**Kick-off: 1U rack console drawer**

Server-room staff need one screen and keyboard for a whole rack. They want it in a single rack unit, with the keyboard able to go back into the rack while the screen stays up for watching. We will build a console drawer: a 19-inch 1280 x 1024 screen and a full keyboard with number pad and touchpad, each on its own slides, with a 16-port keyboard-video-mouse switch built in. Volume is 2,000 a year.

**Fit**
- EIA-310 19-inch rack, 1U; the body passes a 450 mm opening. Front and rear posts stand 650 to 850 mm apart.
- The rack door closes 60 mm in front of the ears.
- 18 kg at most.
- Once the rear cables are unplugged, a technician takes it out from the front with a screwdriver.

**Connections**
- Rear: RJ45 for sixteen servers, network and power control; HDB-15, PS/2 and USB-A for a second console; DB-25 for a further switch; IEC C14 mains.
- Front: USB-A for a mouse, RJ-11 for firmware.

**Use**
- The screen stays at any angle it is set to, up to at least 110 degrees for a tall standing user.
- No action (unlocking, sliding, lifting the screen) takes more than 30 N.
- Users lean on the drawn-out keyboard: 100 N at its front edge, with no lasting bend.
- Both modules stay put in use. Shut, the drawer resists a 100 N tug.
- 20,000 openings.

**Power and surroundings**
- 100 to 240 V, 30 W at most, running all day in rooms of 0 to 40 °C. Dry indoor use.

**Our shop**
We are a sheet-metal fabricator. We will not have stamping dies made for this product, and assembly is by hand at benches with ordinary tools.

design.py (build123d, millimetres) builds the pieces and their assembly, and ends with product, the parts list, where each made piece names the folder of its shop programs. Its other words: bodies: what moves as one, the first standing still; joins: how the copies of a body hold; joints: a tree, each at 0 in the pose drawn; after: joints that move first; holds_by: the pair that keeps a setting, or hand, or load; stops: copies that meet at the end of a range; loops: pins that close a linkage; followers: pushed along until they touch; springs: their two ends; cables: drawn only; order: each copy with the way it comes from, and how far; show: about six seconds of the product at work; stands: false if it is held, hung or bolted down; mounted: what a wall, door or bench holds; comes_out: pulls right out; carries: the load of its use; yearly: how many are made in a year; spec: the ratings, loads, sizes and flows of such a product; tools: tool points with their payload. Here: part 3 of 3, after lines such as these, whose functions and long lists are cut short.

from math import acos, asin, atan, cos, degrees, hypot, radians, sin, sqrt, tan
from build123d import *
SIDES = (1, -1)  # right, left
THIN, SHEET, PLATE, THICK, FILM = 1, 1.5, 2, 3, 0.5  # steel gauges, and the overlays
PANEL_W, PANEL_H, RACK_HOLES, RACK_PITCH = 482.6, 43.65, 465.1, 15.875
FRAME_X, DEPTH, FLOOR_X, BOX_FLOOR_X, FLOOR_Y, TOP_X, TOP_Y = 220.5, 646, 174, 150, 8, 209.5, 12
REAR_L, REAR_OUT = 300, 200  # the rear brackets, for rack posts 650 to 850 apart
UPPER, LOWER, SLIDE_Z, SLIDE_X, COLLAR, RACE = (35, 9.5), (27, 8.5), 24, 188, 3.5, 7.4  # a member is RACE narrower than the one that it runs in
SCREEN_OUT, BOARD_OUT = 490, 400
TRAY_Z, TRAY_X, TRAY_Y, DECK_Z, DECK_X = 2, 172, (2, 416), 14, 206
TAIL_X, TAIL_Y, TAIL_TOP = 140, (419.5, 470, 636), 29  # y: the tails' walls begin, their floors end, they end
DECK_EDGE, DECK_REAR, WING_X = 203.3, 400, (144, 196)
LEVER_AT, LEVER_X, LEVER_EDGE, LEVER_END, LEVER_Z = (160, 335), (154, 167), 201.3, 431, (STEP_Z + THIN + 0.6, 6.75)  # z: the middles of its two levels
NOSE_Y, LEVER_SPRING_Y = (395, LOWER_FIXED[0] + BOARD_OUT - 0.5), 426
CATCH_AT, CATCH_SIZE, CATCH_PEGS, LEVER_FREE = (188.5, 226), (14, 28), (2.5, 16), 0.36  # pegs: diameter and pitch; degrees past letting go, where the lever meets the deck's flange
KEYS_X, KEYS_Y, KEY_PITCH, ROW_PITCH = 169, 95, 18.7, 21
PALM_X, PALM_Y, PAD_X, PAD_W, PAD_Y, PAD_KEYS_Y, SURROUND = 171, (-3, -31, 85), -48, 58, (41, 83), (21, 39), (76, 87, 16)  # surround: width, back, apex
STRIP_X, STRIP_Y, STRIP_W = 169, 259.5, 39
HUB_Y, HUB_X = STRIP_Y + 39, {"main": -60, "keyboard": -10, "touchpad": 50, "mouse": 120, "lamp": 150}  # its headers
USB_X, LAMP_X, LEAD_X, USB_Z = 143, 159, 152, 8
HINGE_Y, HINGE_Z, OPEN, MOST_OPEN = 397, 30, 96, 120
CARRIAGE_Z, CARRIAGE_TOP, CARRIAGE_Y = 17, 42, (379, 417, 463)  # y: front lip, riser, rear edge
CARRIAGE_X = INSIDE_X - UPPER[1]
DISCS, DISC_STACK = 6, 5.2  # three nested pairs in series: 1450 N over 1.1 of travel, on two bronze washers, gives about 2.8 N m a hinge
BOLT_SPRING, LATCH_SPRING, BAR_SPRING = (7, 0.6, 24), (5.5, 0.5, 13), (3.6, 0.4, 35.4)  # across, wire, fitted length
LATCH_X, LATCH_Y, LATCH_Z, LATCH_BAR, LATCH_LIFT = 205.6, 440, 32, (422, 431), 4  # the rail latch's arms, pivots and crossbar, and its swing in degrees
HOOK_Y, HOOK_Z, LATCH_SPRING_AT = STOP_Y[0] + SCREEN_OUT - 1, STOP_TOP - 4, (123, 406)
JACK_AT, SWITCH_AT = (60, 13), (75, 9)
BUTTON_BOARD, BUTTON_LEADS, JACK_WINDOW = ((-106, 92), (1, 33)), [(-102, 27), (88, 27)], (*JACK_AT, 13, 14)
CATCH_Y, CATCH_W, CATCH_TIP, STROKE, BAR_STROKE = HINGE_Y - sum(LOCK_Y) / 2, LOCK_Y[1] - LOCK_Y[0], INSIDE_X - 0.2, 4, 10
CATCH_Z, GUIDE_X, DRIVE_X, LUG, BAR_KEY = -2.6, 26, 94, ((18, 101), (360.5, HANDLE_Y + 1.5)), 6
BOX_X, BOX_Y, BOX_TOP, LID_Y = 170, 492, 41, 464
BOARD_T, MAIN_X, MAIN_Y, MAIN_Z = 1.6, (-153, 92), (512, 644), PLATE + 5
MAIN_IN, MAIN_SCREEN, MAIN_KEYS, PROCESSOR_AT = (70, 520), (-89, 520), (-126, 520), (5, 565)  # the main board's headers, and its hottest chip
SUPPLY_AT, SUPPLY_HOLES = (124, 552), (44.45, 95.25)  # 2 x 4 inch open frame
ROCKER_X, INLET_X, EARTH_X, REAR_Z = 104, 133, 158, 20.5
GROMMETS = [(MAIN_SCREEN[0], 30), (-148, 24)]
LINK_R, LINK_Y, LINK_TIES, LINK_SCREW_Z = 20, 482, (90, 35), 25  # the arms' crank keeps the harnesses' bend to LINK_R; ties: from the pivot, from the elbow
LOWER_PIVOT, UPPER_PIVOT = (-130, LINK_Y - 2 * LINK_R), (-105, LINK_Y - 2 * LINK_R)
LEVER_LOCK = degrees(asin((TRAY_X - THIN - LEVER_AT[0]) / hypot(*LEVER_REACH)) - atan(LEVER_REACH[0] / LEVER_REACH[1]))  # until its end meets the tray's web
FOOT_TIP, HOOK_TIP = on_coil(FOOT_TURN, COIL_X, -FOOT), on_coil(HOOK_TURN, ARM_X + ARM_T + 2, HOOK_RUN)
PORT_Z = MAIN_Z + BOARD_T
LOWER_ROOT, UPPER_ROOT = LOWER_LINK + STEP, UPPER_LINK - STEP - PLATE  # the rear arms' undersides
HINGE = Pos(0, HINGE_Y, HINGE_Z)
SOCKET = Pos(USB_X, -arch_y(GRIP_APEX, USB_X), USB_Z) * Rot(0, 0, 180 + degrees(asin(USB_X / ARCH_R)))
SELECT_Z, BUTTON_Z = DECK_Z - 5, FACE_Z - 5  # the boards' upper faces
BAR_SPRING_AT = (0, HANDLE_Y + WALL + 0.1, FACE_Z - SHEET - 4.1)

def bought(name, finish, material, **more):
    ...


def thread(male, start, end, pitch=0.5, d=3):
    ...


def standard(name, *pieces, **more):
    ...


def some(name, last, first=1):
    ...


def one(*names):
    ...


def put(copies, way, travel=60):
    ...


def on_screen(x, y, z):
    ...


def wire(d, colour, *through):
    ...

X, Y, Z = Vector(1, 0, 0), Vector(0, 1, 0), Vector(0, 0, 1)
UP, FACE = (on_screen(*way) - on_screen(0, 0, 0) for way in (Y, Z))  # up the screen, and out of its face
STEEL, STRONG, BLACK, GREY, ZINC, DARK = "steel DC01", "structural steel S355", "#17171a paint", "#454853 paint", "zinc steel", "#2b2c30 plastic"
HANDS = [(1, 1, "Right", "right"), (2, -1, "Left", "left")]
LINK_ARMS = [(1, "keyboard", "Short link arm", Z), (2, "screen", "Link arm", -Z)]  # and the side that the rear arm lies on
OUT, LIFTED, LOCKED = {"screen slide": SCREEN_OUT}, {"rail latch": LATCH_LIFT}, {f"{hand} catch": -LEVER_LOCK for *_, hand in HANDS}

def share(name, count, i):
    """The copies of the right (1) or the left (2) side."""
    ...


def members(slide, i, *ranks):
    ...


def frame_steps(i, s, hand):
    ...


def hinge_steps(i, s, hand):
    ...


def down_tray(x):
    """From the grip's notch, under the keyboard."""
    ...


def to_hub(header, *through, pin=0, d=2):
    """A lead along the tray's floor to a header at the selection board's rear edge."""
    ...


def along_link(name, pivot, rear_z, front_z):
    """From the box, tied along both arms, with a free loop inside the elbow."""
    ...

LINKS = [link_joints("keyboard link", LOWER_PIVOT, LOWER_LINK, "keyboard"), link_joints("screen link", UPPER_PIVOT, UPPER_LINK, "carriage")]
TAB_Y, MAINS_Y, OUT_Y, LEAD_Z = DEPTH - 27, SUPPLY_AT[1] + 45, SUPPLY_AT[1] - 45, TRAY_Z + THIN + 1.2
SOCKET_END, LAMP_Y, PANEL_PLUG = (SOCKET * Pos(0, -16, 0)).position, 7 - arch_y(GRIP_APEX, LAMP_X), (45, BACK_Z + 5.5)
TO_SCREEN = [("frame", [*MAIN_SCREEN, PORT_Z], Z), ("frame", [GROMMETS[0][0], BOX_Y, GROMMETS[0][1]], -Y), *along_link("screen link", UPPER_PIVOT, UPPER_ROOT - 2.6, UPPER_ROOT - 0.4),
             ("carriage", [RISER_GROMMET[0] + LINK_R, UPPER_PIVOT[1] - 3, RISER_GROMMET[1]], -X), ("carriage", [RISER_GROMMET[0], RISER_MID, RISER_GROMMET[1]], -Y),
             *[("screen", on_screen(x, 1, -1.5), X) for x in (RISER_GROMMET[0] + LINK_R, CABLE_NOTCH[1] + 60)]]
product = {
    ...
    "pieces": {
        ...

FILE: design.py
        **{f"{module} link standoff": bought(f"self-clinching standoff M3 x {length}, body 5.4", ZINC, "steel", threads=thread(False, 0, length))  # the arm's eye lies on its end
           for module, length in (("Keyboard", 3), ("Screen", 4))},
        "Catch standoff": bought("blind self-clinching standoff M3 x 10, body 5.4", GREY, "steel", threads=thread(False, -10, -4)),
        "Deck standoff": bought("blind self-clinching standoff M3 x 11, body 5.4", GREY, "steel", threads=thread(False, -11, -5)),
        **standard("CLINCH M3", "Bracket nut", "Cover nut", "Box nut", "Lid nut"), **standard("STUD M3x6", "Catch stud", "Latch stud"),
        "Friction washer": bought("bronze thrust washer 8.2 x 18 x 1", "bronze", "phosphor bronze"),

        "Disc spring": bought("disc spring 18 x 6.2 x 0.8, 726 N", "blackened steel", "spring steel"),
        "Hinge nut": {"bought": "ISO7040 M6"},  # sets the friction and locks itself
    },
    "bodies": {
        "frame": one("Right frame"),
        **{f"{hand} bracket": one(f"{title} rear bracket") for _, _, title, hand in HANDS},
        "keyboard": [*one("Tray", "Keyboard", "Deck", "Selection board", "Selection keypad", "Selection overlay", "Digit filter", "Palm rest", "Touchpad", "Grip",
                          "Mouse socket", "Power lamp", "Keyboard link standoff", "Link screw"),
                     *[copy for name in ("Keyboard slide inner", "Tail strip", "Touchpad key", "Catch stud", "Catch spring", "Grip screw", "Grip post screw") for copy in some(name, 2)],
                     *some("Tray screw", 10), *some("Keyboard screw", 4), *some("Deck standoff", 12), *some("Deck screw", 12), *some("Short standoff", 9), *some("Selection screw", 7)],
        **{f"{hand} catch": [f"{title} catch lever-1", f"Catch knob-{i}"] for i, _, title, hand in HANDS},
        **{f"{hand} middle": [f"Screen slide middle-{i}"] for i, _, _, hand in HANDS},
        "carriage": [*one("Carriage", "Screen link standoff", "Latch stud", "Latch spring", "Right torsion spring", "Left torsion spring", "Right hinge cover", "Left hinge cover", "Grommet"),
                     *[copy for name in ("Screen slide inner", "Latch screw", "Hinge bracket", "Sleeve", "Cover nut", "Cover screw") for copy in some(name, 2)],
                     "Link screw-2", *some("Carriage screw", 4), *some("Bracket screw", 8), *some("Bracket nut", 8)],
        "latch": one("Rail latch", "Latch knob"),
        "screen": [*one("Bezel", "Back pan", "LCD panel", "Button board", "Screen keypad", "Firmware jack", "Firmware switch", "Screen overlay", "Handle", "Bolt spring", "Bar spring"),
                   *[copy for name in ("Hinge arm", "Hinge bolt", "Keyed washer", "Hinge nut", "Nut bar", "Catch standoff", "Guide screw") for copy in some(name, 2)],
                   *some("Disc spring", 2 * DISCS), *some("Friction washer", 4),
                   *some("Panel screw", 6), *some("Arm screw", 4), *some("Button standoff", 5), *some("Button screw", 5), *some("Handle screw", 5)],
        "bar": one("Release bar"),
        **{f"{hand} bolt": [f"Lock bolt-{i}", f"Drive screw-{i}"] for i, _, _, hand in HANDS},
        **{f"{module} link rear arm": [f"{arm}-1"] for _, module, arm, _ in LINK_ARMS},
        **{f"{module} link front arm": [f"{arm}-2", f"Link rivet-{i}"] for i, module, arm, _ in LINK_ARMS},
    },
    "joins": [
        *[[f"{name}-{i}", f"{hand} frame-1", "weld"] for name in ("Rear guide", "Stop block") for i, _, hand, _ in HANDS],  # stitch and plug welds
        *[[copy, "Tray-1", "weld"] for copy in some("Tail strip", 2)],
        # Self-clinching parts: the sheet flows into a groove under each one's head, which holds it, not a fit
        *[[copy, sheet, "press"] for sheet, copies in {
            "Deck-1": some("Deck standoff", 12) + some("Short standoff", 9) + one("Keyboard link standoff"), "Tray-1": some("Catch stud", 2),
            "Bezel-1": some("Button standoff", 5) + some("Catch standoff", 2), "Carriage-1": one("Latch stud", "Screen link standoff") + some("Cover nut", 2),
            "Box-1": some("Box standoff", 11) + some("Box nut", 4) + some("Lid nut", 6) + one("Earth stud"),
            **{f"Hinge bracket-{i}": share("Bracket nut", 4, i) for i in (1, 2)}}.items() for copy in copies],
        *[[f"Link rivet-{i}", f"{arm}-2", "stake"] for i, _, arm, _ in LINK_ARMS],
        *[[copy, "Deck-1", "glue"] for copy in one("Selection overlay", "Digit filter", "Palm rest", "Touchpad")], ["Screen overlay-1", "Bezel-1", "glue"], ["Insulator-1", "Box-1", "glue"],
        *[[copy, "Bezel-1", "glue"] for copy in some("Nut bar", 2)],  # tacked only until the arm's screws hold them
        *[[f"Catch knob-{i}", f"{hand} catch lever-1", "glue"] for i, _, hand, _ in HANDS],
        ["Latch knob-1", "Rail latch-1", "glue"], ["Mouse socket-1", "Grip-1", "snap"], ["Power lamp-1", "Grip-1", "glue"], ["Heat sink-1", "Processor-1", "glue"],
        ["Mains inlet-1", "Box-1", "snap"], ["Rocker switch-1", "Box-1", "snap"],
        *[[copy, "Main board-1", "solder"] for copy in (*some("Server jacks", 2), *one("Network jacks", "USB sockets", "PS2 sockets", "D-sub connectors", "Processor"))],
        *[[copy, "Button board-1", "solder"] for copy in one("Firmware jack", "Firmware switch")],
    ],
    "joints": [
        {"name": "screen slide", "type": "slide", "on": "frame", "moves": "carriage", "at": [0, HINGE_Y, SLIDE_Z], "axis": -Y, "range": [0, SCREEN_OUT], "after": LIFTED},
        *[{"name": f"{hand} middle", "type": "slide", "on": "frame", "moves": f"{hand} middle", "at": [s * CARRIAGE_X, HINGE_Y, SLIDE_Z], "axis": -Y, "range": [0, SCREEN_OUT / 2]}
          for _, s, _, hand in HANDS],
        {"name": "rail latch", "type": "hinge", "on": "carriage", "moves": "latch", "at": [LATCH_X, LATCH_Y, SLIDE_Z], "axis": X, "range": [0, LATCH_LIFT]},
        {"name": "keyboard slide", "type": "slide", "on": "frame", "moves": "keyboard", "at": [0, 200, 6], "axis": -Y, "range": [0, BOARD_OUT], "after": OUT},
        *[{"name": f"{hand} catch", "type": "hinge", "on": "keyboard", "moves": f"{hand} catch", "at": [s * LEVER_AT[0], LEVER_AT[1], LEVER_Z[0]], "axis": Z * s,
           "range": [-LEVER_LOCK, LEVER_FREE], "after": {**OUT, "keyboard slide": BOARD_OUT}} for _, s, _, hand in HANDS],
        {"name": "tilt", "type": "hinge", "on": "carriage", "moves": "screen", "at": HINGE.position, "axis": X, "range": [OPEN - MOST_OPEN, OPEN],
         "after": OUT, "holds_by": ["Friction washer-1", "Hinge bracket-1"]},
        {"name": "release", "type": "slide", "on": "screen", "moves": "bar", "at": on_screen(0, CATCH_Y, CATCH_Z), "axis": UP, "range": [0, BAR_STROKE]},
        *[{"name": f"{hand} bolt", "type": "slide", "on": "screen", "moves": f"{hand} bolt", "at": on_screen(s * GUIDE_X, CATCH_Y, CATCH_Z), "axis": -X * s, "range": [0, STROKE]}
          for _, s, _, hand in HANDS],
        *[{"name": f"{hand} bracket", "type": "slide", "on": "frame", "moves": f"{hand} bracket", "at": [s * FRAME_X, DEPTH - REAR_L / 2, SLIDE_Z], "axis": Y, "range": [0, REAR_OUT],
           "comes_out": True} for _, s, _, hand in HANDS],
        *[joint for joints, _ in LINKS for joint in joints],
    ],
    "loops": [loop for _, loop in LINKS],
    "followers": [{"joint": f"{hand} bolt", "between": [f"Drive screw-{i}", "Release bar-1"], "toward": -1} for i, _, _, hand in HANDS] +
                 # The slides' own sequencing latches keep a middle member back until the inner one is right out, and take it home first
                 [{"joint": f"{hand} middle", "between": members("Screen", i, "middle", "inner"), "toward": -1} for i, _, _, hand in HANDS],
    "stops": [
        *[{"joint": "screen slide", "at": end, "between": members("Screen", 1, "inner", rank)} for end, rank in ((0, "outer"), (SCREEN_OUT, "middle"))],
        *[{"joint": joint, "at": end, "between": pair} for joint, travel, pair in (
            ("keyboard slide", BOARD_OUT, members("Keyboard", 1, "inner", "outer")),
            *[(f"{hand} middle", SCREEN_OUT / 2, members("Screen", i, "middle", "outer")) for i, _, _, hand in HANDS]) for end in (0, travel)],
        *[{"joint": "tilt", "at": end, "between": ["Hinge arm-1", "Carriage-1"]} for end in (OPEN - MOST_OPEN, OPEN)],
        *[{"joint": "release", "at": end, "between": ["Release bar-1", "Guide screw-1"]} for end in (0, BAR_STROKE)],
        *[{"joint": "rail latch", "at": end, "between": ["Rail latch-1", "Carriage-1"]} for end in (0, LATCH_LIFT)],
        *[{"joint": f"{hand} catch", "at": end, "between": [f"{title} catch lever-1", sheet]} for _, _, title, hand in HANDS
          for end, sheet in ((-LEVER_LOCK, "Tray-1"), (LEVER_FREE, "Deck-1"))],
        *[{"joint": f"{hand} bracket", "at": 0, "between": [f"{title} rear bracket-1", f"Rear guide-{i}"]} for i, _, title, hand in HANDS],
    ],
    "springs": [
        {"copy": "Bolt spring-1", **{end: [f"{hand} bolt", on_screen(s * BOLT_SPRING[2] / 2, CATCH_Y, CATCH_Z)] for end, (_, s, _, hand) in zip(("to", "from"), HANDS)}},
        {"copy": "Bar spring-1", "from": ["bar", on_screen(*BAR_SPRING_AT)], "to": ["screen", on_screen(*BAR_SPRING_AT) + UP * BAR_SPRING[2]]},
        {"copy": "Latch spring-1", "from": ["carriage", [*LATCH_SPRING_AT, CARRIAGE_Z + PLATE]], "to": ["latch", [*LATCH_SPRING_AT, LATCH_Z]]},
        *[{"copy": f"Catch spring-{i}", **{end: [body, [s * x, LEVER_SPRING_Y, LEVER_Z[1]]] for end, body, x in (("from", "keyboard", TAIL_X + THIN), ("to", f"{hand} catch", LEVER_X[0]))}}
          for i, s, _, hand in HANDS],
        *[{"copy": f"{hand} torsion spring-1", **{end: [body, [s * tip.X, HINGE_Y + tip.Y, HINGE_Z + tip.Z]] for end, body, tip in (("from", "carriage", FOOT_TIP), ("to", "screen", HOOK_TIP))}}
          for _, s, hand, _ in HANDS],
    ],
    "cables": [
        # IEC 60320: seen from outside with the earth pin up, the inlet's line pin is the left one
        wire(2, "brown", ("frame", [INLET_X + 7, TAB_Y, REAR_Z + 2], -Y), ("frame", [INLET_X - 5, TAB_Y - 10, REAR_Z + 4], -X), ("frame", [ROCKER_X, DEPTH - 16, REAR_Z + 3.5], Y)),
        wire(2, "brown", ("frame", [ROCKER_X, DEPTH - 16, REAR_Z - 3.5], -Y), ("frame", [SUPPLY_AT[0] - 4, MAINS_Y + 4, MAIN_Z + 9], -Y)),
        wire(2, "blue", ("frame", [INLET_X - 7, TAB_Y, REAR_Z + 2], -Y), ("frame", [SUPPLY_AT[0] + 4, MAINS_Y + 4, MAIN_Z + 9], -Y)),
        wire(2, "green", ("frame", [INLET_X, TAB_Y, REAR_Z + 6], -Y), ("frame", [EARTH_X - 6, TAB_Y, REAR_Z + 9], Y), ("frame", [EARTH_X, DEPTH - 2, REAR_Z + 4], Y)),
        *[wire(2, colour, ("frame", [SUPPLY_AT[0] + x, OUT_Y, MAIN_Z + 12], Z), ("frame", [MAIN_IN[0] + x, MAIN_IN[1], PORT_Z], -Z)) for x, colour in ((-2, "red"), (2, "black"))],
        wire(5, "black", *TO_SCREEN, ("screen", on_screen(0, *PANEL_PLUG), UP)),
        wire(2, "black", *TO_SCREEN, *[("screen", on_screen(x, y, z), way) for x, y, z, way in (  # its firmware cores run on to the button board
            (SWITCH_AT[0], 1, -1.5, X), (BUTTON_BOARD[0][1] + 6, 18, -1.5, UP), (BUTTON_LEADS[1][0] + 2, BUTTON_LEADS[1][1], BUTTON_Z + 1, -X))]),
        wire(4, "black", ("frame", [*MAIN_KEYS, PORT_Z], Z), ("frame", [GROMMETS[1][0], BOX_Y, GROMMETS[1][1]], -Y), ("frame", [LOWER_PIVOT[0], LINK_Y - 9, GROMMETS[1][1]], X),
             *along_link("keyboard link", LOWER_PIVOT, LOWER_ROOT + 4.1, LOWER_ROOT + 2), ("keyboard", [HUB_X["main"] - 14, TRAY_Y[1] + 4, DECK_Z - 1], (-Y * 2 - Z).normalized()),
             ("keyboard", [HUB_X["main"], DECK_REAR - 30, LEAD_Z + 1], -Y), ("keyboard", [HUB_X["main"], HUB_Y + 2, SELECT_Z + 1], -Y)),
        wire(2, "grey", ("screen", on_screen(BUTTON_LEADS[0][0] - 2, BUTTON_LEADS[0][1], BUTTON_Z + 1), -X), ("screen", on_screen(BUTTON_LEADS[0][0] - 14, 31, -5), UP),
             ("screen", on_screen(BUTTON_LEADS[0][0] - 14, *PANEL_PLUG), UP)),
        to_hub("keyboard", ([HUB_X["keyboard"] - 8, KEYS_Y + 6 * ROW_PITCH, LEAD_Z + 1.3], Y), ([HUB_X["keyboard"] - 8, STRIP_Y - 15, LEAD_Z], Y)),
        to_hub("touchpad", ([PAD_X + PAD_W / 2 + 2, PAD_Y[0] + 10, DECK_Z - 3.5], X), ([PAD_X + PAD_W - 10, KEYS_Y - 15, LEAD_Z], Y), ([HUB_X["touchpad"] - 8, STRIP_Y - 30, LEAD_Z], Y)),
        to_hub("mouse", (SOCKET_END, Y), *down_tray(LEAD_X - 2)),
        *[to_hub("lamp", ([LAMP_X + s, LAMP_Y, USB_Z], Y), *down_tray(LEAD_X + 1.5 + s), pin=s, d=1.2) for s in SIDES],
    ],
    "order": [
        *[{"group": f"{hand} frame", "steps": frame_steps(i, s, hand)} for i, s, hand, _ in HANDS],
        *[{"group": f"{module} link", "steps": [put(f"{arm}-2", Z), put(f"{arm}-1", way), put(f"Link rivet-{i}", way)]} for i, module, arm, way in LINK_ARMS],
        *[{"group": f"{hand} catch", "steps": [put(f"{hand} catch lever-1", Z), put(f"Catch knob-{i}", Z)]} for i, _, hand, _ in HANDS],
        {"group": "grip", "steps": [put("Grip-1", Z), put("Mouse socket-1", (SOCKET.position - SOCKET_END).normalized()), {"put": ["Power lamp-1"], "path": [[0, 8, 0], [0, 0, 20]]}]},
        {"group": "deck", "steps": [put("Deck-1", Z), put(some("Deck standoff", 12) + some("Short standoff", 9), Z), put("Keyboard link standoff-1", -Z), put("Selection keypad-1", -Z),
                                    put("Selection board-1", -Z), put(some("Selection screw", 7), -Z), put("@grip", -Z), put(some("Grip screw", 2), Z), put(some("Grip post screw", 2), -Z),
                                    put(["Touchpad-1", *some("Touchpad key", 2)], Z), put(one("Selection overlay", "Palm rest"), Z), put("Digit filter-1", Z)]},
        {"group": "keyboard", "steps": [
            put("Tray-1", Z), put(some("Tail strip", 2), Z), *[put(f"Catch stud-{i}", -X * s, 20) for i, s, _, _ in HANDS], *[put(members("Keyboard", i, "outer", "inner"), -Z) for i in (1, 2)], put(some("Tray screw", 10), Z),
            *[{"put": [f"@{hand} catch"], "path": [X * -3.7 * s, Z * 40]} for _, s, hand, _ in HANDS], put(some("Catch spring", 2), Z),
            put("Keyboard-1", Z), put(some("Keyboard screw", 4), -Z), put("@deck", Z), put(some("Deck screw", 12), -Z), put("@keyboard link", Z), put("Link screw-1", Z)]},
        *[{"group": f"{hand} hinge", "steps": hinge_steps(i, s, hand)} for i, s, hand, _ in HANDS],
        {"group": "carriage", "steps": [
            put("Carriage-1", Z), put("Latch stud-1", -Z), put("Screen link standoff-1", Z), {"put": some("Cover nut", 2), "path": [Y * 5, Z * 60]}, put("Grommet-1", -Y),
            put("Latch spring-1", Z), put("Rail latch-1", Y, 100),
            *[step for i, s, _, _ in HANDS for step in (put(members("Screen", i, "outer", "middle", "inner"), X * s), put([*share("Carriage screw", 2, i), f"Latch screw-{i}"], -X * s, 30))],
            put("@Right hinge", Z), put("@Left hinge", Z), put(some("Bracket screw", 8), -Z), put(one("Right hinge cover", "Left hinge cover"), -Y), put(some("Cover screw", 2), -Y),
            put("Latch knob-1", -Y), put("@screen link", Y, 100), put("Link screw-2", -Z)]},
        {"group": "button board", "steps": [put("Button board-1", FACE), put(one("Firmware jack", "Firmware switch", "Screen keypad"), FACE)]},
        {"group": "screen", "steps": [
            put("Bezel-1", FACE), put(some("Button standoff", 5) + some("Catch standoff", 2), FACE), put("Screen overlay-1", FACE), put("@button board", -FACE),
            put(some("Button screw", 5), -FACE), put("LCD panel-1", -FACE), put(some("Nut bar", 2), -FACE), put("Handle-1", -FACE), put(some("Handle screw", 5), FACE),
            put("Lock bolt-1", X, 230), {"put": ["Bolt spring-1"], "path": [X * -8, FACE * -30]}, put("Lock bolt-2", -X, 230), put("Bar spring-1", -FACE), put("Release bar-1", -FACE),
            put(some("Guide screw", 2) + some("Drive screw", 2), -FACE), put("Back pan-1", -UP, 420), put(some("Panel screw", 3), X), put(some("Panel screw", 6, 4), -X)]},
        {"group": "main board", "steps": [put("Main board-1", Z), put([*some("Server jacks", 2), *one("Network jacks", "USB sockets", "PS2 sockets", "D-sub connectors", "Processor")], Z),
                                          put("Heat sink-1", Z)]},
        {"group": "box", "steps": [
            put("Box-1", Z), put(some("Box standoff", 11) + some("Lid nut", 6), -Z), put(some("Box nut", 4), Z), put("Earth stud-1", Y), put(some("Box grommet", 2), -Y),
            put("Earth tag-1", -Y), put("Earth nut-1", -Y), put("Link bracket-1", -Y), put(some("Link bracket screw", 2), Y, 20), {"put": ["@main board"], "path": [[0, -8, 0], [0, 0, 60]]},
            put("Insulator-1", Z), put("Power supply-1", Z), put(some("Board screw", 11), Z), put(some("Jack screw", 4), Y), put(one("Mains inlet", "Rocker switch"), Y)]},
        put("@keyboard", Z), put("@carriage", Z),
        *[step for i, s, hand, _ in HANDS for step in (put(f"@{hand} frame", X * s, 90), put(share("Floor screw", 4, i), -Z), put([*share("Wall screw", 2, i), f"Slide screw-{i}"], X * s))],
        put("@screen", UP, 100), put(some("Arm screw", 2), X), put(some("Arm screw", 4, 3), -X),
        put("@box", Y, 200), put(some("Box screw", 4), -Z), put(some("Root screw", 2), Z), put("Lid-1", Z), put(some("Lid screw", 6), Z),
        put(one("Right rear bracket", "Left rear bracket"), Y, REAR_L + 10),
    ],
    "show": [
        {"move": LIFTED, "seconds": 0.2}, {"move": OUT, "seconds": 1}, {"move": {"rail latch": 0}, "seconds": 0.2},
        {"move": {"keyboard slide": BOARD_OUT, "tilt": -4}, "seconds": 0.9}, {"move": LOCKED, "seconds": 0.2}, {"light": True, "seconds": 0.7},
        {"move": dict.fromkeys(LOCKED, 0), "seconds": 0.2}, {"move": {"keyboard slide": 0}, "seconds": 0.8}, {"move": {"tilt": OPEN, "release": BAR_STROKE, **LIFTED}, "seconds": 1},
        {"move": {"screen slide": 0}, "seconds": 0.9}, {"move": {"release": 0, "rail latch": 0}, "seconds": 0.2},
    ],
    "carries": [{"on": ["Deck-1"], "newtons": 100}],
    "stands": False,
    "mounted": one("Right frame", "Left frame", "Right rear bracket", "Left rear bracket"),  # by their ears
    "spec": {
        "mates": [["Right frame-1", "rack 19 1U"], ["Server jacks-1", "RJ45 jack"], ["Mains inlet-1", "C14"]],
        "swap": {"pull": [0, -1, 0], "grip": "Grip-1", "tools": True},  # the rack screws come out of the ears
        "work": [{"drive": "release", "by": "finger", "out": "right bolt", "travel": STROKE}],
        "volts": 230, "watts": 25, "grams": 15460, "size": [PANEL_W, 701, None],
    },
}
